**Who it is for**
- Machine shops that load and unload parts by hand and move jobs between machines. They want a robot that one person can wheel to the next machine.

**Product**
- A six-axis collaborative arm with a three-finger gripper on a two-wheeled cart, with controls and teach pendant on board. 200 a year.

**Performance**
- Payload 10 kg in the gripper. Reach 1,300 mm from the shoulder to the last wrist axis.
- Work zone, measured from the base axis: 400 to 1,300 mm ahead, 350 mm to either side, 550 to 1,700 mm above the floor.
- Base, shoulder and elbow run at 25°/s and start and stop at 55°/s².
- Grips round parts of 20 to 120 mm from outside, with at most 430 N in all.

**Cart**
- Stands free on shop floors, without anchors. No foot may lift at work, loaded or empty.
- At most 120 kg, 600 mm wide and 1,000 mm deep, pendant included, arm aside.
- The handles must bear the whole weight when it is lifted over a step.
- The mains lead is stowed on the cart.

**Safety**
- The arm holds its load when power fails.
- A stop button is within the operator's reach.

**Interfaces**
- Tool flange ISO 9409-1-50-4-M6, with an eight-pole M8 socket beside it.
- 230 V single phase through an IEC 60320 C14 inlet, 1,500 W at most.

**Environment**
- Indoors, 5 to 40 °C, dust and occasional splashes.

**Maker**
- A robot builder with machining, sheet metal, welding, printing and assembly in house, and suppliers for castings, forgings, mouldings, extrusions, gears, springs, rubber, electronics and surface treatment.

---

**A free-standing cart under a long arm**

The load that shapes everything is 10 kg held 1.3 m out: 128 N m from the payload alone. With the arm's own mass I estimate 263 N m at the shoulder, and 275 with the wrist turned to its worst. The elbow sees about 131 and the first wrist axis 31.

The same load tries to tip the cart. The whole product weighs about 100 kg, or 985 N, so every 100 mm by which the front feet move forward adds 99 N m of restoring moment. I put the arm on a column at the back and let the cart run forward beneath it, with the front feet 505 mm ahead of the base axis. In the work zone I estimate that at least 57 N m is left over the weakest edge, and that braking at 55°/s² uses 36 of it.

Four swivel castors are the obvious alternative. A castor with 40 mm of trail can turn inward and take 39 N m, which leaves 18 where braking needs 36. So the cart parks on four levelling feet and travels on two 250 mm wheels, tipped back like a sack truck. The axle lies 127.5 above the floor, so the wheels hang 2.5 clear when parked. At a tilt of 16° the rear feet clear the floor by 13.

The frame is welded S235, laser cut and bent, which needs no tooling at 200 a year. The column is a 4 mm channel, 120 wide and 117 deep, with two ties across its open front. Its section modulus is about 26,500 mm³, so 275 N m gives 10 MPa; stiffness matters more than strength. Gussets brace its foot, and a 25 x 20 box section stiffens the floor behind the front feet. The 10 mm console on top lies at 1,012. That puts the shoulder at 1,192, close to the middle of the zone's height. The 12 kg controller stands low in the cabinet, between two rolled 1.5 mm shells.

**Six joints from three sizes**

Links of 613 and 571 plus a wrist offset of 116 make the 1,300 reach. All six joints share one layout: frameless motor, 120:1 strain-wave reducer, crossed-roller bearing, spring-applied brake and two encoder tracks round a hollow shaft. One size throughout would be simpler. But the large reducer, motor and brake weigh 4.8 kg against 0.9 for the small set. Three large sets in the wrist add 11.7 kg about 1.2 m out, or 138 N m at a shoulder that has 6 to spare. So I use large units at base and shoulder, a medium one at the elbow and small ones in the wrist.

A joint gives the lower of its reducer's rating and 0.75 x 120 x its motor's torque:

- Shoulder: motor 3.2 N m, so 288; the reducer limits it to 281, against 275.
- Elbow: motor 1.6 N m, so 144; the reducer limits it to 140, against 131.
- Wrists: motor 0.4 N m, so 36, against 31.

The base axis is vertical and carries no weight in rotation, only acceleration. Its bearing takes the arm's tilt, about 275 of its 500 N m.

The joints are sealed and have no fan, so lasting torque is a question of heat. I allow 15 kPa of shear in the air gap. The large motor's 64 bore and 34 stack give 2π x 32² x 34 = 219 cm³, and 3.2 N m over that is 14.6 kPa. In 40 °C air I expect about 110 °C in the winding. On the large and medium boards an aluminium spreader leads the transistors' heat into the casting.

The housings are thin shells with cored rooms. Milling a large one from solid starts with a 12 kg block, and a die-casting tool is too much for 400 large housings a year. I sand cast them in A356 and machine the seats. The links are 6061 tubes of 116 and 86 with 3 mm walls, bonded and dowelled to turned ends and, at the elbow, to a casting. Where the upper tube is bored for its bond, 2.5 of wall remains, and 275 N m gives 11 MPa.

The caps must keep splashes out and come off for service, so they are moulded in ABS with an O-ring and two snap arms each.

**Cables without a slip ring**

Power and control run from board to board through the hollow shafts, whose tubes have bores of 14, 11 and 7.5. No axis turns more than 360° either way, so a slip ring isn't needed. A grommet in each board and a clip in each output flange hold the harness, with a slack turn of 270° before the clip. The twist lies between these two and the plugs take none. Brakes and logic have a 48 V feed apart from the motors' supply.

**Fingers that swing**

Three sliding jaws for 20 to 120 mm need 50 mm of stroke each. With a 30 mm carriage that makes a body of about 160 mm across. Swinging fingers fit over pivots 37.6 from the centre, and the body's lobes reach only 57 out. With 38 mm fingers and 167° of swing, the tips close on anything from 4 to 138 mm.

One bought 7 N m actuator turns a 24-tooth sun gear, which drives three 36-tooth finger gears through idlers. The fingers share 7 x 36/24 = 10.5 N m. On the longest lever, 37.5 mm, that presses with 280 N in all. Rubber sleeves at a friction of 0.7 then hold 196 N, twice the payload. At other openings the lever is shorter and the force would climb, so the driver lowers the torque to keep within 430 N.

**Building and servicing it**

The frame is welded, coated and fitted with feet and controller before the shells, wheels and tabletop go on. Each joint is built on the bench as a cartridge, slid into its casting and closed with its board. The arm grows from the base outward, joined by radial screws, under rubber bands except at the tool flange. The gripper follows, then the arm's plug in the column, the column cover, the handles and the pendant. For service a cap is prised off, and every plug of the drive board but that of the encoder's flat cable is on the side that it uncovers. The tabletop lifts off after three knobs. The mains lead winds round posts on the column's back.

**Check against the brief**

- Payload 10 kg: for a dry part whose centre lies between the fingertips the grip is met by calculation, 196 N against 98. Missed for an oily part. The joints aren't shown to carry it: on estimated masses only 6 N m is to spare at the shoulder, 9 at the elbow and 5 at a wrist. These must be worked out from weighed parts, 1,346 out at the zone's far corners, before release. Lasting heat is to be tested on the first arm.
- Reach 1,300: met.
- Work zone: missed at the far low corners. They lie 1,491 from the shoulder's height on the base axis, and the fingertips get about 1,470 out. Just above the tabletop, at 547.5, the fingertips have no room either. Near the far edge the tool can't point straight down at every height. The column must be 67 shorter: from a shoulder at 1,125 the far corners lie 1,464 out. The middle of the fingertips, where they hold a part, gets only 1,460 out, so the fingers must be 10 longer, which loads the joints with 1 N m more. At the present height they would still miss the corners and strike the tabletop's screws sooner, so they must come together with the lower column and tabletop. On so short a column the pendant's mount swings within 5 of the upper lead winder, which then needs another place. The tabletop must come down too, by a clearance still to be worked out.
- 25°/s and 55°/s²: met; the slowest joints can do 120°/s, and the shoulder's peak of 430 N m leaves 155 for acceleration, which takes about 275 / 9.81 x 1.47 x 0.96 = 40, and 20 more if the elbow starts too.
- Grip range: met, 4 to 138 mm. 430 N: not shown. At 120 mm the lever is 18 and 7 N m would press with 584 N, so the driver must hold it to 5.1 less its own error, which is still to be measured. The payload is missed with oily parts. Oil can cut the friction to 0.2, and 280 N then hold 56 of the part's 98 N. Parts leave a machine oily, so the fingertips need a face that bites through oil. Its pattern is still to be worked out, and a test must show that it holds 10 kg. The finger gears' hexagons have 0.12 of play, about 0.7 mm at a tip either way until it presses.
- No foot lifts: missed when somebody leans on the cart, and otherwise to be tested. It rests on the controller, which keeps the tool in the zone, the upper arm within 10° of leaning back and the speeds down. Outside those limits the cart can tip. So it can if somebody leans on it: 57 N m is 48 N at the arm's shoulder. Outriggers must widen its stand for work, and the arm may move only while they are out. Within 600 by 1,000 they can stand 115 further out at each side, which adds 113 N m over the side edges, so that these bear a sideways push of 143 N at the shoulder. Over the front and rear edges it adds nothing. How far the outriggers must reach there, and how they lock and report that they are out, is still to be worked out; a push at the shoulder from every side must then show whether they are enough.
- Mass: met, 100 kg.
- Width: met, 540 over the axle caps. Depth: met, 894 with the pendant at its worst tilt.
- Handles: met. Half the weight on one grip, 55 from the bar's end, puts 103 MPa in the handle's 13.9 pilot. Even tripled at its sharp shoulder, that stays below the 375 at which drawn 11SMnPb30 yields.
- Wheeled by one person: not shown. Each 100 mm from the axle forward to the centre of mass takes 114 N at the handles; that distance, with the arm folded, must be worked out before release.
- Mains lead: met for about 4 m of 8 mm lead. Each of the two winders takes four turns, or 2.1 m, in one layer.
- Power failure: met by calculation. The shoulder's brake holds 3.3 x 120 = 396 N m, the elbow's 192 and the wrists' 48. The gripper's actuator has a brake too; its hold on the part is to be tested. But brakes that grip a moving arm add 396 - 275 = 121 N m or more, and as little as 57 lifts a foot. So a buffer in the controller lets the drives stop the arm first, which takes 25/55 = 0.45 s. It gives 1,500 W for 0.6 s, or 900 J.
- Stop button: met, on the pendant at the handles.
- Collaborative: not shown. The controller limits place and speed, but not the force on a person. What arm and fingers may exert must be worked out by ISO/TS 15066 and set in it before release.
- Tool flange, M8 socket and inlet: met.
- 1,500 W: met by the controller's rating; it plans moves within 1,200 W.
- Dust, splashes and temperature: to be tested.

The model that follows doesn't have the outriggers, the fingertips for oily parts, the lower column and tabletop or the longer fingers yet. The first two must be in it before we release a cart, since people could be hurt. The lower column and tabletop and the longer fingers hold up its release too, as your work zone needs them.

design.py (build123d, millimetres) builds the pieces and their assembly, and ends with product, the parts list, where each made piece names the folder of its shop programs. Its other words: bodies: what moves as one, the first standing still; joins: how the copies of a body hold; joints: a tree, each at 0 in the pose drawn; stops: copies that meet at the end of a range; couples: gears, screws, belts and cables; cables: drawn only; order: each copy with the way it comes from, and how far; show: about six seconds of the product at work; yearly: how many are made in a year; spec: the ratings, loads, sizes and flows of such a product; drives: what moves each axis; tools: tool points with their payload; tolerances: datums, sizes and fits that matter, by piece. Part 1 of 4:

FILE: design.py
"""Six-axis collaborative arm with a three-finger gripper, on a two-wheeled cart."""

import functools
import math
from dataclasses import dataclass
from types import SimpleNamespace

from build123d import *


# ---------------------------------------------------------------- standards
PITCH = {2: 0.4, 3: 0.5, 4: 0.7, 5: 0.8, 6: 1.0, 8: 1.25, 10: 1.5, 12: 1.75}
CORE = {2: 1.6, 3: 2.5, 4: 3.3, 5: 4.2, 6: 5.0, 8: 6.8, 10: 8.5, 12: 10.2}
CLEAR = {2: 2.4, 3: 3.4, 4: 4.5, 5: 5.5, 6: 6.6, 8: 9.0, 10: 11.0}
HEAD = {2: 3.8, 3: 5.5, 4: 7.0, 5: 8.5, 6: 10.0, 8: 13.0}
KEY = {2: 1.5, 3: 2.5, 4: 3.0, 5: 4.0, 6: 5.0, 8: 6.0}
BUTTON = {3: 5.7, 4: 7.6, 5: 9.5, 6: 10.5}
SUNK = 2.24  # ISO 10642 head, in diameters
CLINCH = {4: (5.4, 7.9, 2), 6: (8.7, 11, 4)}  # self-clinching nuts: hole, diameter, height
WIDE = {4: 5.5, 6: 7.5}  # screw holes in panels, which take up the welded frame's tolerance
SLIP, BOND, LEAD = 0.06, 0.1, 0.5  # play of a pilot and of a bonded seat; lead-in chamfer
CLOSE, FLOAT = 0.01, 0.02  # play of a pilot that centres a reducer, and of a ring that slides into its seat
TIGHT, K5, PRESS = 0.02, 0.006, 0.025  # grip of an N7 seat on a bearing, of a k5 shaft in it, and of a ground tube in aluminium
SHOULDER_SCREW = (5, 7, 7, 3.5, 11, 2.7)  # DIN 923: diameter and length of thread, shoulder and head
WASHER_T = 1.6  # ISO 7089, M6
BEND = 3.1  # least radius of a cable, in diameters

# ---------------------------------------------------------------- cart
CART_H = 1012
CAB_BACK, CAB_FRONT, CAB_HALF, CAB_R = -72, 600, 185, 55
CAB_LOW, CAB_TOP, SHELL_T, SHELL_GAP = 43, 544.5, 1.5, 0.25
VENT_X, VENT_Z, VENT_D = (68, 268, 468), (97, 493), 7
RIM_X, RIM_Z, SILL_Z, BACK_Y = (40, 240, 440), 529, 59, 96
FRONT_Y = 60  # screws of the front seam
FLOOR_Z, FLOOR_T, FLOOR_FLANGE = 46, 4, 30
FLOOR_TOP = FLOOR_Z + FLOOR_T
BEAM, BEAM_WALL, BEAM_X = (25, 330, 20), 2, 465  # under the floor, behind the front feet
FLOOR_VENTS, FLOOR_VENT, FLOOR_VENT_PITCH, FLOOR_VENT_X = 9, (10, 170), 30, 300
DECK_T, DECK_FLANGE, DECK_OPENING = 3, 28, (88, 505, -166, 150)  # top frame
FLANGE_INSET = 5  # where a tray's flanges end, short of the round corners
SPINE_HALF, SPINE_FRONT, SPINE_T, SPINE_R = 60, 45, 4, 5
GUSSET, GUSSET_X = (80, 160), 30
TIE_H, TIE_X, TIE_Z = 70, SPINE_FRONT - 4, (760, 930)
CLIP_Y, CLIP_T, PENDANT_CORD, ARM_CABLE = 30, 0.8, 6, 11
CONSOLE_BACK, CONSOLE_FRONT, CONSOLE_HALF, CONSOLE_T, CONSOLE_BORE = -145, 82, 87, 10, 60
SPINE_TOP = CART_H - CONSOLE_T
COVER_BACK, COVER_FRONT, COVER_R, COVER_Z = -61, 77, 30, (548.5, 1001)
COVER_SCREW_X, COVER_SCREW_Z = -49, (576, 905)
TOP_T, TOP_PROUD, TOP_PLAY = 3, 5, 1.5
SLOT_X, SLOT_Y, SLOT = 237, -134, (325, 54)
SUPPORT_L, SUPPORT_DROP, SUPPORT_FLANGE, SUPPORT_FOOT = 202, 180, 30, 52
POCKET_X, POCKET_L, POCKET_END, POCKET_LIP = SLOT_X - 14, 260, 30, 14  # the foot's lips, which keep the stowed pendant in place
SUPPORT_SCREWS = [(SLOT_X + k * 82, -90) for k in (-1, 0, 1)]
KNOBS, KNOB_D, KNOB_H = [(523, 0), (-6, -114), (-6, 114)], 32, 13
AXLE_X, AXLE_Z, AXLE_D, JOURNAL_D, AXLE_SHOULDER, AXLE_END = -18, 127.5, 28, 20, 196, 266
WHEEL_D, WHEEL_W, RIM_D, WELL_D, WHEEL_RIBS, CART_HALF = 250, 56, 166, 130, 6, 270
FEET = [(x, y) for x in (45, 505) for y in (-160, 160)]
FOOT_D, FOOT_H, SOLE_T, BOSS_D, BOSS_H, BOSS_PILOT = 50, 16, 3, 24, 16, 18
BAR_X, BAR_Z, BAR_D, BAR_HALF, BAR_THREAD = -121, 985, 22, 135, 34
LUG_T, LUG_L, LUG_H, LUG_Y = 6, 58, 38, 76
HANDLE_L, GRIP_D, SPRING_T = 99, 32, 1.75
BAR_BORE, BAR_BORE_L = 14, 18  # a handle's pilot runs in it and takes the bending off the thread
MOUNT_T, MOUNT_TILT, MOUNT_DROP, MOUNT_WEB, MOUNT_EYE = 3, 34, 65, (-19, 86), 14
MOUNT_LIP, MOUNT_LIP_W, MOUNT_LIP_BEND = 36, 160, 70
HOOK_SLOT, CORD_SLOT, UNHOOK = SHOULDER_SCREW[2] + 0.3, 12, 150  # open slots in the lip, and the lift that takes the pendant clear of it
HANDLE_PILOT = BAR_BORE_L + MOUNT_T + SPRING_T  # the pilot is screwed hard onto the bore's floor, and that sets the disc spring's height
HANDLE_NECK, HANDLE_STUD, TOMMY_D, TOMMY_Z = HANDLE_PILOT + 3, 37, 6, 80  # where the relief and the thread end; a hole for the tommy bar
PENDANT, PENDANT_R, PENDANT_SCREWS, PENDANT_HOOK = (250, 212, 24), 20, 60, 18
SCREEN, SCREEN_DROP, STOP_AT, BEZEL, SEAM_W = (216, 134), 20, (96, 78), 6, 0.8
PENDANT_HOLE_Z, GROMMET_D, GROMMET_BORE, CORD_LOOP = 960, 20, 10, (200, 860)  # the spare cord hangs between these heights
DOCK_Z, DOCK_PITCH, DOCK_SCREWS, DOCK_T, DOCK_DEPTH = (220, 670), 200, 140, 3, 41
DOCK_SLOT, DOCK_SLOT_Z, DOCK_SLOT_OUT = (28, 8), 74, 32
POST_D, POST_L = 36, 39
GUARD, SKID, SKID_T, ACCESS_D = (272, 62), (232, 36), 6, 12
SKID_HOLE, SKID_SINK, SKID_PLAY = 11, 17, 0.4  # a flush black steel sleeve takes each screw's load past the plastic
INLET_Z, INLET_PLATE, INLET_PLATE_T, INLET_BOX = 446, (70, 138), 2, (50, 122, 17)
INLET_SCREWS, INLET_BOX_SCREWS, INLET_WINDOW = (60, 128), 106, (30, 70)
TERMINAL_L, GLAND_L, GLANDS = 30, 10, dict(mains=(-15, 7), earth=(10, 3))  # the inlet's terminal box; height and cable of each gland
CONTROLLER, CONTROLLER_AT = (400, 240, 420), (300, 25)
EAR, EAR_SCREWS = (30, 24, 3), [(165, -108), (435, -108)]  # the controller's mounting ears
LOCATORS, LOCATOR_D, LOCATOR_H = [(140, 25), (460, 25)], 16, 22
EARTH_Z, LUG_REACH = 380, 16
CONTROLLER_PLUGS = dict(mains=(0, 300), arm=(0, 410), pendant=(-36, 410))  # y, z; none of the three plugs fits another's socket
ROUND_PLUGS, PLUG_PITCH = dict(arm=(23, 10, 28, 34), pendant=(12, 8, 15, 45)), 1  # M23 and M12: diameter and length of the thread, and of the plug
MAINS_NOSE, MAINS_PLUG = (24, 16, 17), (30, 22, 34)  # IEC 60320 C13 in its C14 inlet
BASE_CONNECTOR, CONNECTOR_Z = (26, 60), TIE_Z[0] - 38  # M23, where the arm's own harness begins

# The cart is not anchored, the controller's safety function limits the arm: where its tool may be, how far its upper arm
# may lean back, and how fast base, shoulder and elbow move and stop. With or without the rated load it takes 1.5 times as much to lift a foot.
CART_LIMITS = dict(ahead=(400, 1300), sideways=350, height=(550, 1700), lean_back_degrees=10, degrees_a_second=25, degrees_a_second_squared=55)


# ---------------------------------------------------------------- arm
@dataclass(frozen=True)
class Size:
    """One size of joint. z runs from the housing's output face toward its cap, x along its branch."""

    name: str
    barrel: float  # housing: diameters, the branch's height and length, the blend between them
    branch: float
    height: float
    reach: float
    blend: float
    wall: float
    seam: float  # cap: height of its seam on the axis, slant, height above the seam, edge radius
    slant: float
    cap: float
    cap_r: float
    gap: float  # between one link and the next
    spigot: float
    tab: float  # width of the cap's two arms; the longer they are, the wider
    band: float  # width of the rubber band, and depth of the socket under it
    rim: float
    radial: tuple  # screws are (thread, length, count)
    inset: float  # of the radial screws, from the socket's mouth
    flange: float  # reducer: its flange, bolt circle, body, length and output ring
    flange_pcd: float
    flange_screw: tuple
    seat: float
    ledge: float
    case: float
    length: float
    hub: float
    hub_pcd: float
    hub_screw: tuple
    dowel: float
    pilot: float
    disc: float  # thickness of the output flange
    tube: tuple  # cable tube: outside, bore
    stator: tuple  # outside, bore, stack
    tuck: tuple  # how far the end windings reach into recesses round the front and the rear bearing
    tie_pcd: float
    tie_screw: tuple
    front: tuple  # bearings: name, bore, outside, width
    rear: tuple
    seal: float
    wave_screw: tuple
    brake: tuple  # diameter, length
    post_pcd: float
    board: tuple  # diameter, width across its two flats
    sleeve: float  # hole for the motor's wires
    bridge: float  # x of the middle of the board's six transistors
    gather: tuple  # where the wires from the branch's plugs become one bundle
    rating: tuple  # N m rated and peak, degrees a second

    clear = property(lambda j: j.case + 2)
    room = property(lambda j: j.barrel - 2 * j.wall)
    mouth = property(lambda j: j.barrel - j.wall - 1)
    catch = property(lambda j: round(j.seam - j.barrel / 2 * math.tan(math.radians(j.slant)) - 5))
    collar = property(lambda j: j.spigot + 4)
    bore = property(lambda j: j.tube[0] + 2)
    neck = property(lambda j: j.tube[0] + 1)
    cup = property(lambda j: j.hub_pcd + HEAD[j.hub_screw[0]] + 6)
    nose = property(lambda j: j.length - 7)
    wave_pcd = property(lambda j: (j.bore + j.front[1]) / 2)
    rotor_stop = property(lambda j: j.length + 15)
    stack = property(lambda j: j.rotor_stop - j.tuck[0])
    stack_end = property(lambda j: j.stack + j.stator[2])
    winding_end = property(lambda j: j.stack_end + END_WINDING)
    web = property(lambda j: j.winding_end + WINDING_GAP)  # the rear flange's face behind the winding
    step = property(lambda j: j.web + 2 - j.tuck[1])  # the shaft's shoulder for the rear bearing
    deck = property(lambda j: max(j.step, j.stack_end + 3))  # the motor housing's end; the rear flange's pilot stays 1 clear of the stack
    back = property(lambda j: j.step + j.rear[3] + SHIM_T + BRAKE_PILOT)
    race = property(lambda j: j.case - 12)
    pin = property(lambda j: (j.dowel, 2 * j.dowel + 2))  # the diamond pin that clocks the output flange: diameter, length
    rotor_seat = property(lambda j: j.front[1] + 3)
    flat = property(lambda j: j.rear[1] / 2 - 0.6)
    rings = property(lambda j: j.back + j.brake[1] + 0.5)
    tail = property(lambda j: j.rings + 2.2)
    post = property(lambda j: j.brake[1] + 3)
    head = property(lambda j: j.back + LUG + j.post)
    pcb = property(lambda j: j.head + HEAD_H)
    lead_r = property(lambda j: (j.brake[0] + j.stator[0]) / 4)
    tube_ends = property(lambda j: (TUBE_LIP - FACE - j.disc, round(j.head)))
    ring_seat = property(lambda j: (j.tube[0] - 0.8, j.tail + 0.4))  # of the output encoder ring: diameter, foot of its cone


FACE, PILOT_L, TUBE_LIP, BAND_T, SINK = 1, 5, 2, 1, 0.3
LUG, HEAD_H, PCB_T, SEAL_W, TUBE_SEAL_W, SHIM_T, BRAKE_PILOT, CORD = 3, 4, 1.6, 4, 2, 0.3, 1.5, 1.5
END_WINDING, WINDING_GAP, YOKE_T, BEARING_BOSS = 4, 1, 5, 3  # a winding's overhang and its room; a rotor's magnets with their yoke; the wall round a bearing
PIN_PROUD, PIN_PLAY, PIN_LAND, PIN_GRIP = 5, 0.04, 0.3, 0.02  # a diamond pin: its head's length, play and lands (in diameters), and its shank's grip
HEAD_SKIRT = (8, 6, 1.5)  # the encoder head's feet: outside, bore, depth
TAIL_BUSH_L, TUBE_CONE, SNUG = 8, 1.1, 0.04  # the cone of 20 degrees leads the tube through its seal; grip of a bush or seal in its seat
TAIL_PLAY = 0.15  # of the acetal bush on the cable tube, before its seat and the joint's heat narrow it
CAP_WALL, LIP_T, LIP_H, BARB, CATCH_W, TAB_TAPER, CAP_DRAFT, CORE_DRAFT = 3, 2.2, 6, 0.5, 2.5, 3, 0.6, 1.2
CAP_GLAND, LIP_R, MOUTH_LEAD = (1.2, 2), 0.3, 30  # room of a cap's O-ring, across and along the lip; radius of its edges; angle of the mouth's lead-in
HOOK_ROOT, HOOK_RAMP, HOOK_DROP = -0.15, 0.45, 1.1  # below the groove's edge: a barb's 45 degree back begins and ends, and its lead-in begins
PRY_NOTCH = (8, 1.2)  # in a cap's seam at each arm, for a blade
LEAD_ANGLE, CONVERTER, BUSH_L, BAND_GRIP = 30, (40, 10), 3, 0.25
CLIP_ANGLE, TOOL_CLIP_ANGLE, SERVICE_TURN, CLIP_THREAD = 240, 270, 270, 5.5  # the harness's clip in an output flange, and the slack turn before it
FET, FET_PITCH, GAP_PAD, PAD_SQUEEZE = (6.15, 5.15, 1), (10, 6.6), (18, 19, 1.5), 0.3  # the bridge of the large and medium joints
SPREADER_TOE, SPREADER_SCREWS = 6, 10  # its heat spreader: thickness under the screws, and their distance

LARGE = Size("Large", barrel=150, branch=148, height=89, reach=96, blend=7.5, wall=4, seam=151, slant=19, cap=18, cap_r=14, gap=3,
             spigot=136, tab=36, band=13, rim=9, radial=(4, 12, 12), inset=7.5, flange=140, flange_pcd=128, flange_screw=(6, 25, 8), seat=19, ledge=14,
             case=114, length=56, hub=84, hub_pcd=64, hub_screw=(8, 20, 6), dowel=5, pilot=40, disc=8, tube=(17, 14),
             stator=(100, 64, 34), tuck=(4, 6), tie_pcd=107, tie_screw=(4, 60, 3), front=("6807", 35, 47, 7), rear=("6805", 25, 37, 7), seal=42,
             wave_screw=(3, 10, 3), brake=(70, 12), post_pcd=82, board=(112, 100), sleeve=7, bridge=3.8, gather=(79.5, -21, 131), rating=(281, 430, 120))
MEDIUM = Size("Medium", barrel=119, branch=117, height=66, reach=78, blend=5, wall=4, seam=112, slant=19, cap=16, cap_r=12, gap=2,
              spigot=106, tab=24, band=11, rim=7, radial=(3, 10, 12), inset=6.5, flange=110, flange_pcd=101, flange_screw=(4, 20, 8), seat=15, ledge=11,
              case=91, length=44, hub=66, hub_pcd=50, hub_screw=(6, 16, 6), dowel=4, pilot=30, disc=7, tube=(14, 11),
              stator=(80, 54, 24), tuck=(4, 6), tie_pcd=85.5, tie_screw=(3, 50, 3), front=("6806", 30, 42, 7), rear=("6804", 20, 32, 7), seal=37,
              wave_screw=(3, 10, 3), brake=(54, 10), post_pcd=64, board=(96, 78), sleeve=6, bridge=3.6, gather=(49.5, -13, 100), rating=(140, 217, 180))
SMALL = Size("Small", barrel=87, branch=85, height=57, reach=57, blend=4.5, wall=3.5, seam=108, slant=15, cap=11, cap_r=8, gap=2,
             spigot=75, tab=7, band=9, rim=6, radial=(3, 10, 6), inset=5, flange=80, flange_pcd=72, flange_screw=(3, 16, 6), seat=12, ledge=9,
             case=63, length=36, hub=46, hub_pcd=34, hub_screw=(4, 12, 6), dowel=3, pilot=20, disc=6, tube=(10, 7.5),
             stator=(52, 32, 17), tuck=(0, 4), tie_pcd=57.5, tie_screw=(3, 50, 3), front=("6804", 20, 32, 7), rear=("6802", 15, 24, 5), seal=26,
             wave_screw=(2, 8, 3), brake=(37, 9), post_pcd=50, board=(72, 62), sleeve=4, bridge=8.2, gather=(34.5, -12, 90), rating=(36, 63, 180))
RATIO, COOLED = 120, (LARGE, MEDIUM)  # a small joint's bridge loses under 2 W, and needs no heat spreader


@dataclass(frozen=True)
class Plug:
    """A board's socket with its keyed plug in. x runs from its soldered pins toward its mouth."""

    name: str
    what: str
    poles: int
    pitch: float
    behind: float
    ahead: float
    width: float
    height: float
    wire: float
    hole: float  # in the board, for a pin
    rows: tuple = (0,)
    pegs: tuple = ()
    peg: float = 3
    plus: int = 0  # which pole
    upright: bool = False

    def aside(self, pole):
        return (pole - (self.poles - 1) / 2) * self.pitch


XT60 = Plug("Bus plug XT60", "keyed plug and socket XT60PW, 30 A", 2, 7.2, 2.5, 29, 15.5, 8.4, wire=2.6, hole=2.7)  # 2.5 mm2, PTFE
XT30 = Plug("Bus plug XT30", "keyed plug and socket XT30PW, 15 A", 2, 5, 2, 20.5, 10, 5.2, wire=1.8, hole=1.9, plus=1)  # 0.75 mm2
MEGA_BUS = Plug("Large branch plug", "keyed, latched plug and socket Mega-Fit, two 23 A crimp contacts a pole", 2, 5.7, 7.5, 27, 12.8, 14, wire=2.6, hole=1.8,
                rows=(0, -5.5), pegs=((7.3, 0),))
MICRO_TUBE = Plug("Small tube plug", "keyed, latched plug and socket Micro-Fit, two poles, 10.5 A", 2, 3, 1.5, 16.5, 9.6, 5.6, wire=1.8, hole=1, pegs=((4.3, 0),))
MICRO_BUS = Plug("Small branch plug", "keyed, latched plug and upright socket Micro-Fit, two poles, 10.5 A crimp contacts", 2, 3, 3.3, 2.5, 9.6, 17.5, wire=1.8, hole=1,
                 pegs=((1.96, -4.5), (1.96, 4.5)), peg=1.27, upright=True)
MEGA_FIT = Plug("Large motor plug", "keyed plug and socket Mega-Fit, two 23 A contacts a phase", 3, 5.7, 7.5, 27, 18.5, 14, wire=2.6, hole=1.8,
                rows=(0, -5.5), pegs=((7.3, -5.7), (7.3, 5.7)))  # 2.5 mm2, PTFE
MR30 = Plug("Medium motor plug", "keyed plug and socket MR30PW, 15 A, peak 30 A", 3, 3.5, 2, 20.5, 12, 5.2, wire=2.2, hole=1.9)  # 1.5 mm2, PTFE
MICRO_FIT = Plug("Small motor plug", "keyed, latched plug and upright socket Micro-Fit, 8.5 A", 3, 3, 3.3, 2.5, 12.6, 17.5, wire=1.4, hole=1,
                 pegs=((1.96, -6), (1.96, 6)), peg=1.27, upright=True)  # 0.5 mm2, PTFE
PH3 = Plug("Control plug", "keyed plug and socket JST PH, three poles, 2 A", 3, 2, 2.25, 2.25, 7.9, 8, wire=2.5, hole=0.75, upright=True)  # one cable, 3 x 0.25 mm2
PH2 = Plug("Brake plug", "keyed plug and socket JST PH, two poles, 2 A", 2, 2, 2.25, 2.25, 5.9, 8, wire=1.1, hole=0.75, upright=True)
ZH2 = Plug("Sensor plug", "keyed plug and socket JST ZH, two poles, 1 A", 2, 1.5, 2.2, 1.3, 4.5, 5.6, wire=0.8, hole=0.73, upright=True)  # one twisted pair

# All plugs stand on the side of a drive board that the cap uncovers: plug, x and y in the housing, heading
SOCKETS = {LARGE: dict(tube=(XT60, 0, -51, 90), branch=(MEGA_BUS, 21, -19, 0), motor=(MEGA_FIT, 23, 26, 0),
                       tube_control=(PH3, 20, 3, 0), branch_control=(PH3, 34, -32, 0), brake=(PH2, 0, 51, 90), sensor=(ZH2, 45, 10, 0)),
           MEDIUM: dict(tube=(XT30, 0, -42, 90), branch=(XT60, 11, -13, 0), motor=(MR30, 17, 24, 0),
                        tube_control=(PH3, 18, 3, 0), branch_control=(PH3, 31, -28, 0), brake=(PH2, 0, 43, 90), sensor=(ZH2, 35.5, 10, 0)),
           SMALL: dict(tube=(MICRO_TUBE, 0, -33, 90), branch=(MICRO_BUS, 22, -10, 0), motor=(MICRO_FIT, 17, 17, 0),
                       tube_control=(PH3, 17.5, 2, 0), branch_control=(PH3, 19, -23, 0), brake=(PH2, 0, 31, 90), sensor=(ZH2, 27, 7, 0))}
STRANDS = {0: 210, 1: 330, None: 90}  # where a bus plug's two cores and the control cable lie in their bundle, in degrees

BASE_D, BASE_H, BASE_FOOT, BASE_BORE = 198, 88, 18, 128
BASE_FLARE = (151, 42)  # where the cone meets the neck: diameter, height
BASE_PCD, BASE_SEAT, BASE_RECESS, BASE_DOWEL_Y, BASE_DOWEL_DEPTH, BASE_NOTCH = 170, 16, 15, 75, 10, (12, 14)
BASE_SLOT = (10, 8 + FLOAT)  # one dowel lies in a hole, the other in this slot, which points at the hole and takes up the error of their distance
UPPER_ARM, UPPER_TUBE, FOREARM, FOREARM_TUBE, TUBE_WALL = 613, 116, 571, 86, 3
FLARE_COLLAR, FLARE_CONE, FLARE_L, END_COLLAR, END_LAP = 25, 62, 80, 3, 24
SKIM, LINK_PIN, PIN_SINK = 1, (4, 8), 0.2  # what the lathe takes off a tube's diameter at a bond, and the dowel that clocks the bond
UPPER_SIDE, FOREARM_SIDE = -1, 1  # of the dowels, along each tube's y
ELBOW_OFFSET, ELBOW_NECK, ELBOW_D, ELBOW_END = 62, 102, 98, 122
ELBOW_BEND = [(0, 117), (15, 115.5), (30, 111.5), (45, 106.5), (60, 102), (75, 99), (90, 98)]  # angle, diameter
ELBOW_THROAT = 1  # radius on the inside of the bend
ELBOW_PIVOT = (MEDIUM.branch / 2 + ELBOW_THROAT, ELBOW_OFFSET - ELBOW_D / 2 - ELBOW_THROAT)
TOOL_D, TOOL_L, TOOL_FLOOR, TOOL_SCREW_Z, TOOL_SCREWS = 86, 36, 8, -23, 4
SOCKET_ANGLE, SOCKET_D, SOCKET_PITCH = 45, 14, 0.75
ISO_PCD, ISO_SPIGOT, ISO_RECESS, ISO_PIN, ISO_DEPTH = 50, 63, 31.5, 6, 6  # ISO 9409-1-50-4-M6; the spigot stands as high as the recess is deep
TOOL_BORE, SOCKET_SLOT, TOOL_PLUG, TOOL_LEAD = 14, 11, (10, 14), 1.6
CONVERTER_LUG, CONVERTER_PLUG, CONVERTER_PLUG_Y = (8, 30), (9, 9.4, 8), 25  # the converter's socket for the arm's harness, and the plug in it
POSE = dict(base=4.6, shoulder=1.4, forearm=25.3)

# ---------------------------------------------------------------- gripper; z runs from the tool flange toward the fingers
NECK_D, GRIP_BORE, BODY_L, LID_T, LID_EDGE = 69, 63, 93, 8, 3
LOBE_R, LOBE_Z, LOBE_BLEND = 19.5, 85, 8
COUPLING_T, COUPLING_BORE, COUPLING_WELL, COUNTERBORE = 9, 24, (36, 6), (11, 3.5)  # the well holds the lead's slack
MID_Z, MID_T, GEAR_Z, GEAR_W = 74, 6, 81, 11
MODULE, SUN_TEETH, IDLER_TEETH, FINGER_TEETH, BACKLASH = 0.8, 24, 17, 36, 0.06  # a finger's gear is in time whichever way it goes on its hexagon
IDLER_R = MODULE * (SUN_TEETH + IDLER_TEETH) / 2
PIVOT_R = IDLER_R + MODULE * (IDLER_TEETH + FINGER_TEETH) / 2
FINGER_PHASE = 180 / FINGER_TEETH  # a tooth stands over each corner of the hexagon
IDLER_PIN, IDLER_BUSH = (5, 24), (7, 12)
IDLER_PLAY = 0.05  # of a bush on its dowel, before pressing it into the idler narrows it
BODY_PIN, LID_PIN = IDLER_PIN[0] - CLOSE, IDLER_PIN[0] + CLOSE  # the dowels are tight in the body, and slide into the lid
TRUE_PLACE = 0.016  # the zone in which dowel holes and bearing seats lie, so that a finger's two bearings are in line
SUN_ROOM, GEAR_ROOM, LID_SCREW_R = 50, 33, 28
MOTOR_D, MOTOR_L, MOTOR_PILOT, MOTOR_PCD, MOTOR_SHAFT, MOTOR_KEY = 52, 57, 22, 42, 10, 3  # a size 11 strain wave actuator
MOTOR_GLAND = (14, 4)  # distance from the axis, height
KEYWAY, KEYWAY_W = 1.4, MOTOR_KEY + SLIP  # DIN 6885: depth in the hub, and the width of a free fit, which retaining compound fills
TOP_BEARING, LOW_BEARING, HEX = ("HK1010", 10, 14, 10), ("6902", 15, 28, 7), 11
NEEDLE_SEAT = TOP_BEARING[2] - 0.034  # the low limit of R7, which a drawn cup needs in aluminium: only its seat holds it, and gives it its size
HEX_PLAY = 0.12  # across the flats; it takes up what the gear's broached hole moves in the quench
E_CLIP, CLIP_ROOM, MOTOR_NECK = (9, 18.5, 1.1), (21, 1), (54, 66.5)  # DIN 6799, and its recess; where the motor's room narrows under the needle bearings
PLATFORM_D, PLATFORM_T, PLATFORM_Z = 34, 8, 101.5
PLATFORM_HUB, THRUST_D, LID_LIP = 18, 32, 24.5
FINGER_L, FINGER_TOE, FINGER_T, FINGER_KNEE, FINGER_TAIL, FINGER_END, FINGER_SWING = 38, 10, 5, 19, 16, 126, 167
FINGER_PLATE, FINGER_W = 10, 9.5  # both flanks are ground, so that the plate's thickness doesn't decide the fit in the platform's slot
TIP_D, TIP_L = 13, 30
TIP_SEAT, TIP_RECESS, TIP_CORE, SLEEVE, SLEEVE_GRIP = 14, 8, 10, (4, 28), 0.2  # a rubber sleeve lies between two collars
TIP_COLLAR = TIP_D - 1  # both collars stay under the squeezed rubber, so that only it touches the work
FINGER_SLOT, FINGER_SCREWS, LID_THREAD = (FINGER_W + 0.1, 2.5), [(-12, 0), (12, 0)], 7
FINGER_Z, SHAFT_END = PLATFORM_Z + PLATFORM_T - FINGER_SLOT[1], GEAR_Z + GEAR_W - 0.5
NEEDLE_Z, GROOVE_Z = MID_Z + MID_T - CLIP_ROOM[1] - TOP_BEARING[3], GEAR_Z - E_CLIP[2] - 0.05
GRIP_LIMIT = 430
COUPLING_TOP, SLEEVE_L = ISO_DEPTH + COUPLING_T, SLEEVE[1] - SLEEVE[0] - 0.2

UP = (Align.CENTER, Align.CENTER, Align.MIN)
DOWN = (Align.CENTER, Align.CENTER, Align.MAX)


# ================================================================ sketches and features that many pieces share
def polar(r, angle):
    return r * math.cos(math.radians(angle)), r * math.sin(math.radians(angle))


def angles(count, start=0):
    return [start + k * 360 / count for k in range(count)]


def circle_of(pcd, count, start=0):
    return [polar(pcd / 2, a) for a in angles(count, start)]


def grid_of(dx, dy):
    return [(x * dx / 2, y * dy / 2) for x in (-1, 1) for y in (-1, 1)]


def outline(points, plane=Plane.XY):
    """A polygon of (u, v) corners. A third number chamfers the corner or, if negative, rounds it."""
    with BuildSketch(plane) as sketch:
        Polygon(*[p[:2] for p in points], align=None)
        for u, v, size in (p for p in points if len(p) == 3):
            corner = sketch.vertices().sort_by_distance((u, v, 0))[0]
            chamfer(corner, size) if size > 0 else fillet(corner, -size)
    return sketch.sketch


def half_section(*points):
    """The half section of a round piece, from (diameter, z) corners."""
    return outline([(p[0] / 2, *p[1:]) for p in points], Plane.XZ)


def round_piece(*points):
    with BuildPart() as piece:
        revolve(half_section(*points), Axis.Z)
    return piece.part


def ring(outside, inside, z0, z1):
    return round_piece((inside, z0), (outside, z0), (outside, z1), (inside, z1))


def strip(points, t, radius, plane=Plane.XY):
    """The section of a bent sheet, from the corners of its middle line and its inside radius."""
    with BuildSketch(plane) as sketch:
        with BuildLine():
            FilletPolyline(*points, radius=radius + t / 2)
        trace(line_width=t)
    return sketch.sketch


def into(at, along):
    """The place of a hole or screw that enters at this point, in this direction."""
    return Location(Plane(at, z_dir=-Vector(along)))


def spokes(d, count, z, start=0):
    """Places round a cylinder, for radial screws."""
    return [into((*polar(d / 2, a), z), (*polar(-1, a), 0)) for a in angles(count, start)]


def cut_holes(places, tool):
    """Takes a hole's shape out of the piece being built, at each place."""
    add([place * tool for place in places], mode=Mode.SUBTRACT)


def at_z(points, z, down=True):
    return [into((x, y, z), (0, 0, -1 if down else 1)) for x, y in points]


@functools.cache
def plain(d, depth):
    return ring(d, 0, -depth, 1)


@functools.cache
def tapped(m, depth):
    """A blind thread, drawn at its major diameter, with its core hole three pitches deeper."""
    floor = -depth - 3 * PITCH[m]
    return round_piece((0, 1), (m, 1), (m, -depth), (CORE[m], -depth), (CORE[m], floor), (0, floor - 0.3 * CORE[m]))


@functools.cache
def countersunk(m, depth):
    top = SUNK * m
    return round_piece((0, 1), (top + 2, 1), (CLEAR[m], (CLEAR[m] - top) / 2), (CLEAR[m], -depth), (0, -depth))


# ================================================================ standard parts
@functools.cache
def make_screw(standard, m, length):
    tip = [(0, -length), (m, -length, 0.1 * m)]
    with BuildPart() as screw:
        if standard == "ISO4762":
            top, key = m, KEY[m]
            revolve(half_section(*tip, (m, 0), (HEAD[m], 0), (HEAD[m], top, 0.1 * m), (0, top)), Axis.Z)
        elif standard == "ISO7380":
            top, key = 0.55 * m, 0.65 * m
            revolve(half_section(*tip, (m, 0), (BUTTON[m], 0), (BUTTON[m], top, -0.45 * m), (0, top)), Axis.Z)
        else:
            top, key = 0, 0.65 * m
            revolve(half_section(*tip, (m, (1 - SUNK) * m / 2), (SUNK * m, 0), (0, 0)), Axis.Z)
        with BuildSketch(Plane.XY.offset(top)):
            RegularPolygon(key / 2, 6, major_radius=False)
        extrude(amount=-0.4 * m, mode=Mode.SUBTRACT)
    return screw.part


def make_dowel(d, length):
    return round_piece((0, 0), (d, 0, 0.3), (d, length, 0.3), (0, length))


def make_diamond_pin(d, length):
    """Its head bears along y only, and is relieved along x, which points at the pilot."""
    head, shank = d - PIN_PLAY, length - PIN_PROUD
    land, lands = PIN_LAND * head / 2, head / 2 * math.sqrt(1 - PIN_LAND ** 2)
    with BuildPart() as pin:
        revolve(half_section((0, 0), (d + PIN_GRIP, 0, 0.3), (d + PIN_GRIP, shank), (head, shank), (head, length, 0.5), (0, length)), Axis.Z)
        for side in (-1, 1):
            relief = [(land, lands), (0.4 * d, 0), (land, -lands), (land, -d), (d, -d), (d, d), (land, d)]
            extrude(outline([(side * x, y) for x, y in relief], Plane.XY.offset(length)), PIN_PROUD, dir=(0, 0, -1), mode=Mode.SUBTRACT)
    return pin.part


def make_nut(m, flats, height):
    with BuildPart() as nut:
        with BuildSketch():
            RegularPolygon(flats / 2, 6, major_radius=False)
            Circle(m / 2, mode=Mode.SUBTRACT)
        extrude(amount=height)
    return nut.part


def make_hex_screw(m, length, flats, height):
    with BuildPart() as screw:
        with BuildSketch():
            RegularPolygon(flats / 2, 6, major_radius=False)
        extrude(amount=height)
        revolve(half_section((0, -length), (m, -length, 0.1 * m), (m, 0), (0, 0)), Axis.Z)
    return screw.part


def make_washer():
    return ring(12, 6.4, 0, WASHER_T)


def make_shoulder_screw():
    m, length, d, shoulder, head, height = SHOULDER_SCREW
    with BuildPart() as screw:
        revolve(half_section((0, -length), (m, -length, 0.1 * m), (m, 0), (d, 0), (d, shoulder), (head, shoulder), (head, shoulder + height, -0.5), (0, shoulder + height)), Axis.Z)
        with Locations((0, 0, shoulder + height)):
            Box(head, 1.2, 1.3, align=DOWN, mode=Mode.SUBTRACT)
    return screw.part


def make_disc_spring():
    return ring(28, 14.2, 0, SPRING_T)  # DIN 2093 A 28; its cone is a flat ring of the fitted height


def make_clinch_nut(m):
    hole, d, height = CLINCH[m]
    return round_piece((m, -0.9), (hole, -0.9), (hole, 0), (d, 0), (d, height), (m, height))


def make_earth_stud():
    return round_piece((0, 0), (5, 0), (5, 16, 0.6), (0, 16))  # self-clinching, M5


def make_lock_washer():
    return ring(10, 5.3, 0, 1)  # DIN 6798 A; its teeth left out


def clip_eye(d, m):
    """The middle of a P-clip's eye, from its screw."""
    return -d / 2 - 1.5 * m, 0, d / 2 + CLIP_T + 0.1


def make_cable_clip(d, m=4):
    """A P-clip round a cable that runs along y; its screw is at the origin."""
    (x, _, z), ear = clip_eye(d, m), m + 0.5
    with BuildPart() as clip:
        with BuildSketch(Plane.XZ):
            with Locations((ear, 0)):
                Rectangle(ear - x, 2 * CLIP_T, align=(Align.MAX, Align.MIN))
            with Locations((x, z)):
                Circle(d / 2 + CLIP_T)
                Circle(d / 2, mode=Mode.SUBTRACT)
        extrude(amount=ear, both=True)
        cut_holes(at_z([(0, 0)], 2 * CLIP_T), plain(CLEAR[m], 3))
    return clip.part


def make_e_clip():
    groove, d, t = E_CLIP
    with BuildPart() as clip:
        add(ring(d, groove, 0, t))
        Box(d, 7.5, t, align=(Align.MIN, Align.CENTER, Align.MIN), mode=Mode.SUBTRACT)
    return clip.part


def make_needle_bearing():
    _, bore, outside, width = TOP_BEARING  # its cup and needles as one ring
    return round_piece((bore + FLOAT, 0), (outside, 0, 0.4), (outside, width), (bore + FLOAT, width))


def make_inner_ring(bearing):
    _, bore, outside, width = bearing
    return ring(bore + 0.32 * (outside - bore), bore, 0, width)


def make_outer_ring(bearing):
    _, bore, outside, width = bearing
    shield, race = bore + 0.32 * (outside - bore) + 0.1, bore + 0.68 * (outside - bore)
    return round_piece((shield, 0.3), (race, 0.3), (race, 0), (outside, 0), (outside, width), (race, width), (race, width - 0.3), (shield, width - 0.3))


def make_standoff(length):
    with BuildPart() as standoff:  # M3, male below and female above
        with BuildSketch():
            RegularPolygon(2.5, 6, major_radius=False)
        extrude(amount=length)
        Cylinder(1.5, 8, align=DOWN)
        cut_holes(at_z([(0, 0)], length), plain(3, 8))
    return standoff.part


def make_plug(plug):
    """Socket and plug as one piece, without their contacts."""
    length = plug.behind + plug.ahead
    with BuildPart() as pair:
        with Locations((-plug.behind, 0, 0)):
            Box(length, plug.width, plug.height, align=(Align.MIN, Align.CENTER, Align.MIN))
        chamfer(pair.edges().filter_by(Axis.X).group_by(Axis.Z)[-1].sort_by(Axis.Y)[0], 1)  # the key
        if not plug.upright:
            with Locations((plug.ahead - length / 3, 0, plug.height)):
                Box(0.6, plug.width, 0.6, align=DOWN, mode=Mode.SUBTRACT)
    return pair.part


# ================================================================ joints: housings and caps
def slanted(j, z):
    """The plane of a cap's seam or crown, which rises toward the branch."""
    return Plane(Pos(0, 0, z) * Rot(0, -j.slant, 0))


def slanted_round(j, d, z, like):
    """A round about the axis, which rises and falls as far as a slanted plane does on the diameter given last."""
    lift = like / 2 * math.tan(math.radians(j.slant))
    return Wire(Edge.make_ellipse(math.hypot(d / 2, lift), d / 2, Plane((0, 0, z), x_dir=(d / 2, 0, lift), z_dir=(-lift, 0, d / 2))))


def branch_end(j):
    """The mouth of a housing's branch, z pointing out."""
    return Pos(j.reach, 0, j.height) * Rot(0, 90, 0)


def radial_places(j):
    """The screws of a socket whose mouth is at z = 0, z pointing out."""
    return spokes(j.branch - 2 * BAND_T - 2 * SINK, j.radial[2], -j.inset, 180 / j.radial[2])


def spigot_holes(j, z):
    return spokes(j.spigot, j.radial[2], z, 180 / j.radial[2])


def cut_socket(j, mouth):
    """Bore, band seat and screw holes of a socket."""
    add(mouth * round_piece((0, 1), (j.spigot + 2 * LEAD + 2, 1), (j.spigot, -LEAD), (j.spigot, -j.band), (0, -j.band)), mode=Mode.SUBTRACT)
    add(mouth * ring(j.branch + 1, j.branch - 2 * BAND_T, -j.band, 1), mode=Mode.SUBTRACT)
    cut_holes([mouth * p for p in radial_places(j)], countersunk(j.radial[0], 8))


@functools.cache
def housing_body(j, stock=0):
    """Barrel and branch, blended into each other."""
    with BuildPart() as body:
        with Locations((0, 0, -stock)):
            Cylinder(j.barrel / 2, j.seam + j.barrel / 2, align=UP, rotation=(0, 0, 180))
        with BuildSketch(Plane.YZ), Locations((0, j.height)):
            Circle(j.branch / 2)
        extrude(amount=j.reach + stock)
        fillet([e for e in body.edges() if e.geom_type not in (GeomType.LINE, GeomType.CIRCLE)], j.blend)
        split(bisect_by=slanted(j, j.seam + stock), keep=Keep.BOTTOM)
    return body.part


@functools.cache
def housing_core(j, prints=1):
    """The cored room, with the prints that run out through the three mouths."""
    ledge, top = j.seat + j.ledge, j.seam + j.barrel / 2 * math.tan(math.radians(j.slant)) + prints
    front, collar = j.flange - 4, j.reach - j.band - 5
    throat = collar - 1 if collar > j.room / 2 + j.wall else j.room / 2 - 3  # no thin web is left before the socket
    with BuildPart() as core:
        with BuildSketch(Plane.YZ):
            with Locations((0, j.height)):
                Circle(j.branch / 2 - j.wall)
            with Locations((0, ledge + 4)):
                Rectangle(j.barrel, j.height, align=(Align.CENTER, Align.MAX), mode=Mode.SUBTRACT)
        extrude(amount=collar)
        fillet(core.edges().group_by(Axis.X)[-1], 2.5)
        with BuildSketch(Plane.YZ.offset(throat)), Locations((0, j.height)):
            Circle(j.spigot / 2 - 2)
        extrude(amount=j.reach + prints - throat)
        add(Rot(0, 0, 180) * round_piece((0, -prints), (front, -prints), (front, j.seat - 2, -2), (j.clear - 4, j.seat - 2), (j.clear - 4, ledge),
                                         (j.room, ledge, -2), (j.room, top), (0, top)))
    return core.part


def make_housing(j):
    with BuildPart() as housing:
        add(housing_body(j))
        add(housing_core(j), mode=Mode.SUBTRACT)
        # the reducer's seat and the way through for its motor
        revolve(half_section((0, -1), (j.flange + 2 * LEAD + 2, -1), (j.flange, LEAD), (j.flange, j.seat), (j.clear, j.seat),
                             (j.clear, j.seat + j.ledge + 1), (0, j.seat + j.ledge + 1)), Axis.Z, mode=Mode.SUBTRACT)
        cut_holes(at_z(circle_of(j.flange_pcd, j.flange_screw[2], 180 / j.flange_screw[2]), j.seat, False), plain(j.flange_screw[0], j.ledge + 1))
        # the cap's seat, with the groove for its catches
        floor, groove = j.catch - CATCH_W - 2, j.mouth + 2 * BARB + 0.2
        add(Rot(0, 0, 180) * round_piece((0, floor), (j.mouth, floor), (j.mouth, j.catch - CATCH_W), (groove, j.catch - CATCH_W), (groove, j.catch),
                                         (j.mouth, j.catch), (j.mouth, 2 * j.seam), (0, 2 * j.seam)), mode=Mode.SUBTRACT)
        # the lead-in for the cap's O-ring
        rise = LEAD / math.tan(math.radians(MOUTH_LEAD))
        loft([Face(slanted_round(j, j.mouth + 2 * k * LEAD, j.seam + (k - 1) * rise, j.mouth)) for k in (-1, 2)], mode=Mode.SUBTRACT)
        cut_socket(j, branch_end(j))
    return housing.part


def cap_shape(j, d, crown, radius, draft):
    """A drafted drum under a slanted, round-edged crown."""
    low, high = j.catch - CATCH_W - 1, j.seam + j.barrel / 2
    with BuildPart() as drum:
        revolve(half_section((0, low), (d, low), (d - 2 * (high - low) * math.tan(math.radians(draft)), high), (0, high)), Axis.Z)
        split(bisect_by=slanted(j, crown), keep=Keep.BOTTOM)
        fillet(drum.edges().filter_by(GeomType.ELLIPSE), radius)
    return drum.part


@functools.cache
def cap_dome(j):
    with BuildPart() as dome:
        add(cap_shape(j, j.barrel + 0.5, j.seam + j.cap, j.cap_r, CAP_DRAFT))
        split(bisect_by=slanted(j, j.seam), keep=Keep.TOP)
    return dome.part


@functools.cache
def cap_room(j):
    """It stands a little off the axis, so that its draft leaves the slanted lip equally thick all round."""
    draft, rise = (math.tan(math.radians(angle)) for angle in (CORE_DRAFT, j.slant))
    d = j.mouth - 0.2 - 2 * LIP_T + 2 * (j.seam - LIP_H / 2 - j.catch + CATCH_W + 1) * draft
    return Pos(Vector(1, 0, rise) * d / 2 * rise * draft) * cap_shape(j, d, j.seam + j.cap - CAP_WALL, j.cap_r - CAP_WALL, CORE_DRAFT)

@functools.cache
def cap_skirt(j):
    """The lip that centres a cap and carries its O-ring, and the two arms whose barbs bear on the edge of the housing's groove and draw the seam shut."""
    lip, barb, top, tip = j.mouth - 0.2, j.mouth + 2 * BARB, j.seam + j.barrel / 2, j.catch - CATCH_W + 0.2
    with BuildPart() as skirt:
        revolve(half_section((lip - 8, tip), (lip - 0.4, tip), (barb, j.catch - HOOK_DROP), (barb, j.catch - HOOK_RAMP), (lip, j.catch - HOOK_ROOT), (lip, top), (lip - 8, top)), Axis.Z)
        narrow, wide = j.tab / 2, j.tab / 2 + (top - tip) * math.tan(math.radians(TAB_TAPER))
        extrude(outline([(-narrow, tip), (narrow, tip), (wide, top), (-wide, top)], Plane.XZ), j.barrel, both=True, mode=Mode.INTERSECT)
        add(split(ring(lip, 0, tip, top), slanted(j, j.seam - LIP_H), Keep.TOP, mode=Mode.PRIVATE))
        split(bisect_by=slanted(j, j.seam), keep=Keep.BOTTOM)
        gland = split(ring(barb, j.mouth - 2 * CAP_GLAND[0], tip, top), slanted(j, j.seam - (LIP_H + CAP_GLAND[1]) / 2), Keep.TOP, mode=Mode.PRIVATE)
        add(split(gland, slanted(j, j.seam - (LIP_H - CAP_GLAND[1]) / 2), Keep.BOTTOM, mode=Mode.PRIVATE), mode=Mode.SUBTRACT)
    return skirt.part


def make_cap(j):
    with BuildPart() as cap:
        add([cap_dome(j), cap_skirt(j)])
        add(cap_room(j), mode=Mode.SUBTRACT)
        seam = slanted(j, j.seam)
        lip = [e for e in cap.edges().filter_by(GeomType.ELLIPSE).filter_by(seam) if seam.to_local_coords(e @ 0).Z < -1]
        fillet([e for e in lip if math.hypot((e @ 0).X, (e @ 0).Y) > j.mouth / 2 - LIP_T + 0.5], LIP_R)  # the lip's outer edge, and the groove's
        with BuildSketch(Plane.XZ):
            rise = PRY_NOTCH[0] / 2 * math.tan(math.radians(j.slant))
            add(outline([(side * PRY_NOTCH[0] / 2, j.seam + side * rise + z) for side, z in ((-1, -1), (1, -1), (1, PRY_NOTCH[1]), (-1, PRY_NOTCH[1]))]))
        add(extrude(amount=j.barrel, both=True, mode=Mode.PRIVATE) - ring(j.mouth - 0.2, 0, 0, 2 * j.seam), mode=Mode.SUBTRACT)
    return cap.part


def cap_seal_line(j):
    d = j.mouth - CAP_GLAND[0]
    return slanted_round(j, d, j.seam - LIP_H / 2, d)


def make_cap_seal(j):
    """An O-ring, as it lies in the slanted groove of its cap."""
    line = cap_seal_line(j)
    with BuildPart() as seal:
        with BuildSketch(Plane(line @ 0, z_dir=line % 0)):
            Circle(CORD / 2)
        sweep(path=line, is_frenet=True)
    return seal.part


def make_band(j):
    free = j.branch - 2 * BAND_GRIP
    return ring(free, free - 2 * BAND_T, 0, j.band - 0.5)


def make_sliding_ring(j):
    return ring(j.branch, j.collar + 0.4, 0, j.gap - 0.5)


# ================================================================ joints: the turned pieces inside
def output_flange_section(j, depth):
    """A cup: its floor is screwed to the reducer, its rim is the spigot for the next link."""
    end, floor, pilot, groove = -j.gap - depth + 0.5, -FACE - j.disc, j.pilot - SLIP, j.pilot - 2.4
    inside, tube = j.spigot - 2 * j.rim if depth > j.band else j.cup, j.tube[0] - PRESS
    return half_section((j.tube[1], floor, 0.5), (inside, floor, -1), (inside, end), (j.spigot - SLIP, end, LEAD), (j.spigot - SLIP, -j.gap), (j.collar, -j.gap),
                        (j.collar, -FACE), (pilot, -FACE), (pilot, 0.5), (groove, 0.5), (groove, 2.5), (pilot, 2.5), (pilot, PILOT_L - FACE, LEAD),
                        (tube, PILOT_L - FACE, 0.3), (tube, floor + TUBE_LIP), (j.tube[1], floor + TUBE_LIP))


def bundle(j):
    """The harness through a joint: the circle on which its three strands lie, and its diameter."""
    core = SOCKETS[j]["tube"][0].wire
    pcd = 0.6 * (core + PH3.wire)
    return pcd, round(pcd + max(core, PH3.wire), 1)


def clip_place(j, tool=False):
    """The harness's clip stands on the rim of an output flange with its eye inward, or on the floor of the tool's with its eye outward."""
    if tool:
        return Rot(0, 0, TOOL_CLIP_ANGLE) * Pos(j.hub_pcd / 2, 0, -FACE - j.disc) * Rot(0, 180, 0)
    return Rot(0, 0, CLIP_ANGLE) * Pos(round(j.cup / 2 - clip_eye(bundle(j)[1], 3)[0]), 0, 0.5 - j.gap - j.band) * Rot(180, 0, 0)


def make_output_flange(j, tool=False):
    with BuildPart() as flange:
        revolve(output_flange_section(j, TOOL_L - TOOL_FLOOR if tool else j.band), Axis.Z)
        cut_holes(at_z(circle_of(j.hub_pcd, j.hub_screw[2]), -FACE), plain(CLEAR[j.hub_screw[0]], j.disc + 0.5))
        cut_holes(at_z(circle_of(j.hub_pcd, 1, 30), -FACE), plain(j.dowel, j.disc + 0.5))
        cut_holes([clip_place(j, tool)], plain(3, j.disc + 0.5) if tool else tapped(3, CLIP_THREAD))
        if tool:
            cut_holes(spokes(j.spigot, TOOL_SCREWS, TOOL_SCREW_Z), plain(j.radial[0], j.rim + 1))
            with Locations(Rot(0, 0, SOCKET_ANGLE) * Pos(j.spigot / 2, 0, TOOL_SCREW_Z + SOCKET_SLOT / 2)):  # open, so that the wired socket slides in
                Box(2 * j.rim + 4, SOCKET_SLOT, TOOL_L, align=DOWN, mode=Mode.SUBTRACT)
        else:
            cut_holes(spigot_holes(j, -j.gap - j.inset), tapped(j.radial[0], j.radial[1] - 3))
    return flange.part


def cable_tube_section(j, stock=0):
    """stock: what is left on the outside for grinding; the encoder ring's seat gets half of it."""
    (outside, bore), (start, end), (seat, shoulder) = j.tube, j.tube_ends, j.ring_seat
    return half_section((bore, start), (outside + stock, start, 0.3 + stock / 2), (outside + stock, shoulder), (seat + stock / 2, shoulder + TUBE_CONE),
                        (seat + stock / 2, end, 0.3 + stock / 4), (bore, end))


def make_cable_tube(j):
    with BuildPart() as tube:
        revolve(cable_tube_section(j), Axis.Z)
    return tube.part


def motor_housing_section(j):
    z, stator, bearing, lip = j.length, j.stator[0] + BOND, j.front[2] - TIGHT, j.front[2] - 3.5
    return half_section((j.seal, z - 2, LEAD), (j.stator[0] - CLOSE, z - 2, LEAD), (j.stator[0] - CLOSE, z), (j.case, z), (j.case, j.deck, LEAD),
                        (stator, j.deck, LEAD), (stator, j.stack), (stator - 3, j.stack), (stator - 3, z + 10), (bearing, z + 10, LEAD), (bearing, z + 3),
                        (lip, z + 3), (lip, z + 2.6), (j.seal - 2, z + 2.6), (j.seal - 2, z + 2), (j.seal, z + 2))


def winding_recess(j, bearing):
    """The room of an end winding round a bearing's boss: outside and inside diameter."""
    return j.stator[0] - 3, bearing[2] + 2 * BEARING_BOSS


def make_motor_housing(j):
    with BuildPart() as housing:
        revolve(motor_housing_section(j), Axis.Z)
        if j.tuck[0]:
            add(ring(*winding_recess(j, j.front), j.stack - END_WINDING - WINDING_GAP, j.stack), mode=Mode.SUBTRACT)
        cut_holes(at_z(circle_of(j.tie_pcd, j.tie_screw[2], 60), j.deck), plain(CLEAR[j.tie_screw[0]], j.deck - j.length + 1))
    return housing.part


def rear_flange_section(j):
    """The brake's pilot enters the bearing's seat and holds the outer ring through a shim, which is chosen to leave the shaft no end play."""
    z, pilot, bearing = j.deck, j.stator[0] + BOND - CLOSE, j.rear[2] + FLOAT
    boss = [(winding_recess(j, j.rear)[1], level - 2) for level in (j.step, z)] if j.step < z else []
    return half_section((bearing - 4, j.step - 2), *boss, (pilot, z - 2, LEAD), (pilot, z), (j.case, z), (j.case, j.back, LEAD),
                        (bearing, j.back, 0.3), (bearing, j.step - 0.1), (bearing - 4, j.step - 0.1))


def spreader_screws(j):
    return [(j.bridge + side * SPREADER_SCREWS / 2, round(j.tie_pcd / 2) - 1) for side in (-1, 1)]


def make_rear_flange(j):
    through = j.back - j.deck + 3
    with BuildPart() as flange:
        revolve(rear_flange_section(j), Axis.Z)
        add(ring(*winding_recess(j, j.rear), j.stack_end, j.web), mode=Mode.SUBTRACT)
        cut_holes(at_z(circle_of(j.tie_pcd, j.tie_screw[2], 60), j.back), plain(CLEAR[j.tie_screw[0]], through))
        cut_holes(at_z(circle_of(j.post_pcd, 3), j.back), plain(3, through))
        cut_holes(at_z([polar(j.lead_r, LEAD_ANGLE)], j.back), plain(j.sleeve, through))
        if j in COOLED:
            cut_holes(at_z(spreader_screws(j), j.back), plain(3, through))
    return flange.part


def input_shaft_section(j, stock=0):
    """The tube's seal and its bush each stop on a shoulder of the bore. stock: what is left on the two bearing seats for grinding."""
    seal, bush = j.nose + 0.5 + TUBE_SEAL_W, j.tail - TAIL_BUSH_L
    front, rear, seat = j.front[1] + K5 + stock, j.rear[1] + K5 + stock, j.rotor_seat
    shoulder, step, tail = j.length + 10, j.step, j.rear[1] - 0.1
    return half_section((j.bore, j.nose, 0.3), (front, j.nose, LEAD + stock / 2), (front, shoulder), (seat, shoulder), (seat, shoulder + 1), (seat + 3, shoulder + 1),
                        (seat + 3, j.rotor_stop), (seat - BOND, j.rotor_stop), (seat - BOND, step - 5, LEAD), (j.rear[1] + 2.6, step - 5), (j.rear[1] + 2.6, step), (rear, step),
                        (rear, step + j.rear[3] + 0.5), (tail, step + j.rear[3] + 0.5), (tail, j.tail, 0.3), (j.bore, j.tail, 0.3),
                        (j.bore, bush), (j.neck, bush), (j.neck, seal), (j.bore, seal))


def make_input_shaft(j):
    with BuildPart() as shaft:
        revolve(input_shaft_section(j), Axis.Z)
        cut_holes(at_z(circle_of(j.wave_pcd, j.wave_screw[2]), j.nose, False), tapped(j.wave_screw[0], j.wave_screw[1] - 3))
        with Locations((j.flat, 0, j.back)):  # the flat that drives the brake's hub
            Box(5, j.rear[1], j.tail - j.back + 1, align=(Align.MIN, Align.CENTER, Align.MIN), mode=Mode.SUBTRACT)
    return shaft.part


def make_drive_board(j):
    """It lies with its chips down, so its x is the housing's y and its y the housing's x."""
    with BuildPart() as board:
        with BuildSketch():
            Circle(j.board[0] / 2)
            Rectangle(*j.board, mode=Mode.INTERSECT)
            Circle(j.bore / 2, mode=Mode.SUBTRACT)
            with PolarLocations(j.post_pcd / 2, 3, 90):
                Circle(1.6, mode=Mode.SUBTRACT)
            for plug, x, y, heading in SOCKETS[j].values():
                pins = [(row, plug.aside(pole)) for row in plug.rows for pole in range(plug.poles)]
                for (u, v), d in [(pin, plug.hole) for pin in pins] + [(peg, plug.peg) for peg in plug.pegs]:
                    with Locations(Location((y, x), 90 - heading) * Pos(u, -v)):
                        Circle(d / 2, mode=Mode.SUBTRACT)
        extrude(amount=PCB_T)
    return board.part


def spreader_steps(j):
    """Along y: the tongue begins, it steps down behind the encoder rings and behind the brake, the post ends, and the toe."""
    screws = spreader_screws(j)[0][1]
    return SOCKETS[j]["motor"][2] - GAP_PAD[1] / 2, j.rear[1] / 2 + 11.5, j.brake[0] / 2 + 1, screws - 4, screws + 4


def spreader_levels(j):
    """Its top under the gap pad, the underside of its tongue and of its neck, and the top of its toe."""
    return j.pcb - FET[2] - GAP_PAD[2] + PAD_SQUEEZE, j.head - 0.2, j.back + j.brake[1] + 1, j.back + SPREADER_TOE


def make_heat_spreader(j):
    """It leads the bridge's heat past the encoder and the brake into the rear flange, and so into the casting."""
    (start, rings, brake, post, end), (top, tongue, neck, toe) = spreader_steps(j), spreader_levels(j)
    side = [(start, tongue), (rings, tongue), (rings, neck), (brake, neck), (brake, j.back), (end, j.back), (end, toe), (post, toe), (post, top), (start, top)]
    with BuildPart() as spreader:
        extrude(outline(side, Plane.YZ.offset(j.bridge)), GAP_PAD[0] / 2, both=True)
        cut_holes(at_z(spreader_screws(j), toe), plain(CLEAR[3], SPREADER_TOE + 1))
    return spreader.part


def fet_places(j):
    """The six transistors, on the board's underside."""
    return [Pos(j.bridge + row * FET_PITCH[0] / 2, SOCKETS[j]["motor"][2] + column * FET_PITCH[1], j.pcb) for column in (-1, 0, 1) for row in (1, -1)]


# ================================================================ joints: bought units
def make_transistor():
    with BuildPart() as transistor:  # SuperSO8
        Box(*FET, align=DOWN)
    return transistor.part


def make_gap_pad():
    with BuildPart() as pad:
        Box(*GAP_PAD, align=UP)
    return pad.part


def grommet_place(j):
    """The top of a drive board's hole, z looking down the tube."""
    return Pos(0, 0, j.pcb + PCB_T) * Rot(0, 180, 0) * Rot(0, 0, 30)


def make_board_grommet(j):
    """It grips the harness's three strands, so that their twist ends here and not at the plugs. The slits that lead to its holes are left out."""
    core = SOCKETS[j]["tube"][0].wire
    with BuildPart() as grommet:
        revolve(half_section((0, -1), (j.bore + 3, -1), (j.bore + 3, 0), (j.bore + 0.2, 0), (j.bore + 0.2, PCB_T), (j.bore + 1.5, PCB_T), (j.bore - 0.5, PCB_T + 1.5), (0, PCB_T + 1.5)), Axis.Z)
        for pole, angle in STRANDS.items():
            cut_holes(at_z([polar(bundle(j)[0] / 2, angle)], PCB_T + 1.5), plain((PH3.wire if pole is None else core) - 0.2, PCB_T + 3))
    return grommet.part


def flexspline_d(j):
    return j.hub - 3


def raceway(j, play):
    """The V in which the crossed rollers run."""
    middle, v = j.seat / 2, j.seat / 4
    return [(j.race + play, middle - v), (j.race + play + 2 * v, middle), (j.race + play, middle + v)]


def make_bearing_outer(j):
    neck, end = j.flange_screw[0] + 1, j.length * 0.65
    with BuildPart() as outer:
        revolve(half_section((j.race + 0.1, 0), (j.case, 0), (j.case, neck), (j.flange - SLIP, neck), (j.flange - SLIP, j.seat, LEAD), (j.case, j.seat), (j.case, end),
                             (j.hub + 4, end), (j.hub + 4, j.seat), (j.race + 0.1, j.seat), *raceway(j, 0.1)[::-1]), Axis.Z)
        cut_holes(at_z(circle_of(j.flange_pcd, j.flange_screw[2], 180 / j.flange_screw[2]), j.seat), plain(CLEAR[j.flange_screw[0]], j.seat))
    return outer.part


def make_bearing_inner(j):
    floor = PILOT_L - FACE + 0.5
    with BuildPart() as inner:
        revolve(half_section((j.pilot, -FACE, LEAD), (j.hub, -FACE), (j.hub, 0), (j.race, 0), *raceway(j, 0), (j.race, j.seat - 0.5), (j.hub, j.seat - 0.5), (j.hub, j.seat),
                             (j.bore + 2, j.seat), (j.bore + 2, floor), (j.pilot, floor)), Axis.Z)
        cut_holes(at_z(circle_of(j.hub_pcd, j.hub_screw[2]), -FACE, False), plain(j.hub_screw[0], j.seat - 2))
        cut_holes(at_z(circle_of(j.hub_pcd, 1, 30), -FACE, False), plain(j.dowel, 6))
    return inner.part


def make_circular_spline(j):
    """The reducer comes with it bolted and pinned to the bearing's outer ring, whose flange takes the joint's torque; the tie screws take only the motor's and the brake's."""
    start, teeth = j.length * 0.65, flexspline_d(j) + 0.2
    with BuildPart() as spline:
        revolve(half_section((teeth, start), (j.case, start), (j.case, j.length), (j.stator[0], j.length, 0.3), (j.stator[0], j.length - 2.5), (teeth, j.length - 2.5)), Axis.Z)
        cut_holes(at_z(circle_of(j.tie_pcd, j.tie_screw[2], 60), j.length), plain(j.tie_screw[0], 10))
    return spline.part


def make_flexspline(j):
    d, floor = flexspline_d(j), j.seat + 3
    return round_piece((j.bore + 2, j.seat), (d * 0.7, j.seat), (d * 0.7, floor - 1), (d, floor - 1), (d, j.length - 3), (d - 2, j.length - 3), (d - 2, floor), (j.bore + 2, floor))


def make_wave_generator(j):
    d, end, start, web, bore = flexspline_d(j) - 2.2, j.length - 3, j.length * 0.65 + 1, j.nose - 4, j.front[1] + K5 + CLOSE
    with BuildPart() as wave:
        revolve(half_section((j.neck, web, 0.3), (j.front[1] + 6, web), (j.front[1] + 6, start - 0.5), (d, start - 0.5, LEAD), (d, end), (bore, end, 0.3),
                             (bore, j.nose), (j.neck, j.nose)), Axis.Z)
        cut_holes(at_z(circle_of(j.wave_pcd, j.wave_screw[2]), j.nose - 1), plain(CLEAR[j.wave_screw[0]], 4))
    return wave.part


def make_stator(j):
    outside, bore, _ = j.stator
    front, z0, z1, rear = j.stack - END_WINDING, j.stack, j.stack_end, j.winding_end
    return round_piece((bore, z0), (bore + 3, z0), (bore + 3, front, -1.5), (outside - 5, front, -1.5), (outside - 5, z0), (outside, z0), (outside, z1),
                       (outside - 5, z1), (outside - 5, rear, -1.5), (bore + 3, rear, -1.5), (bore + 3, z1), (bore, z1))
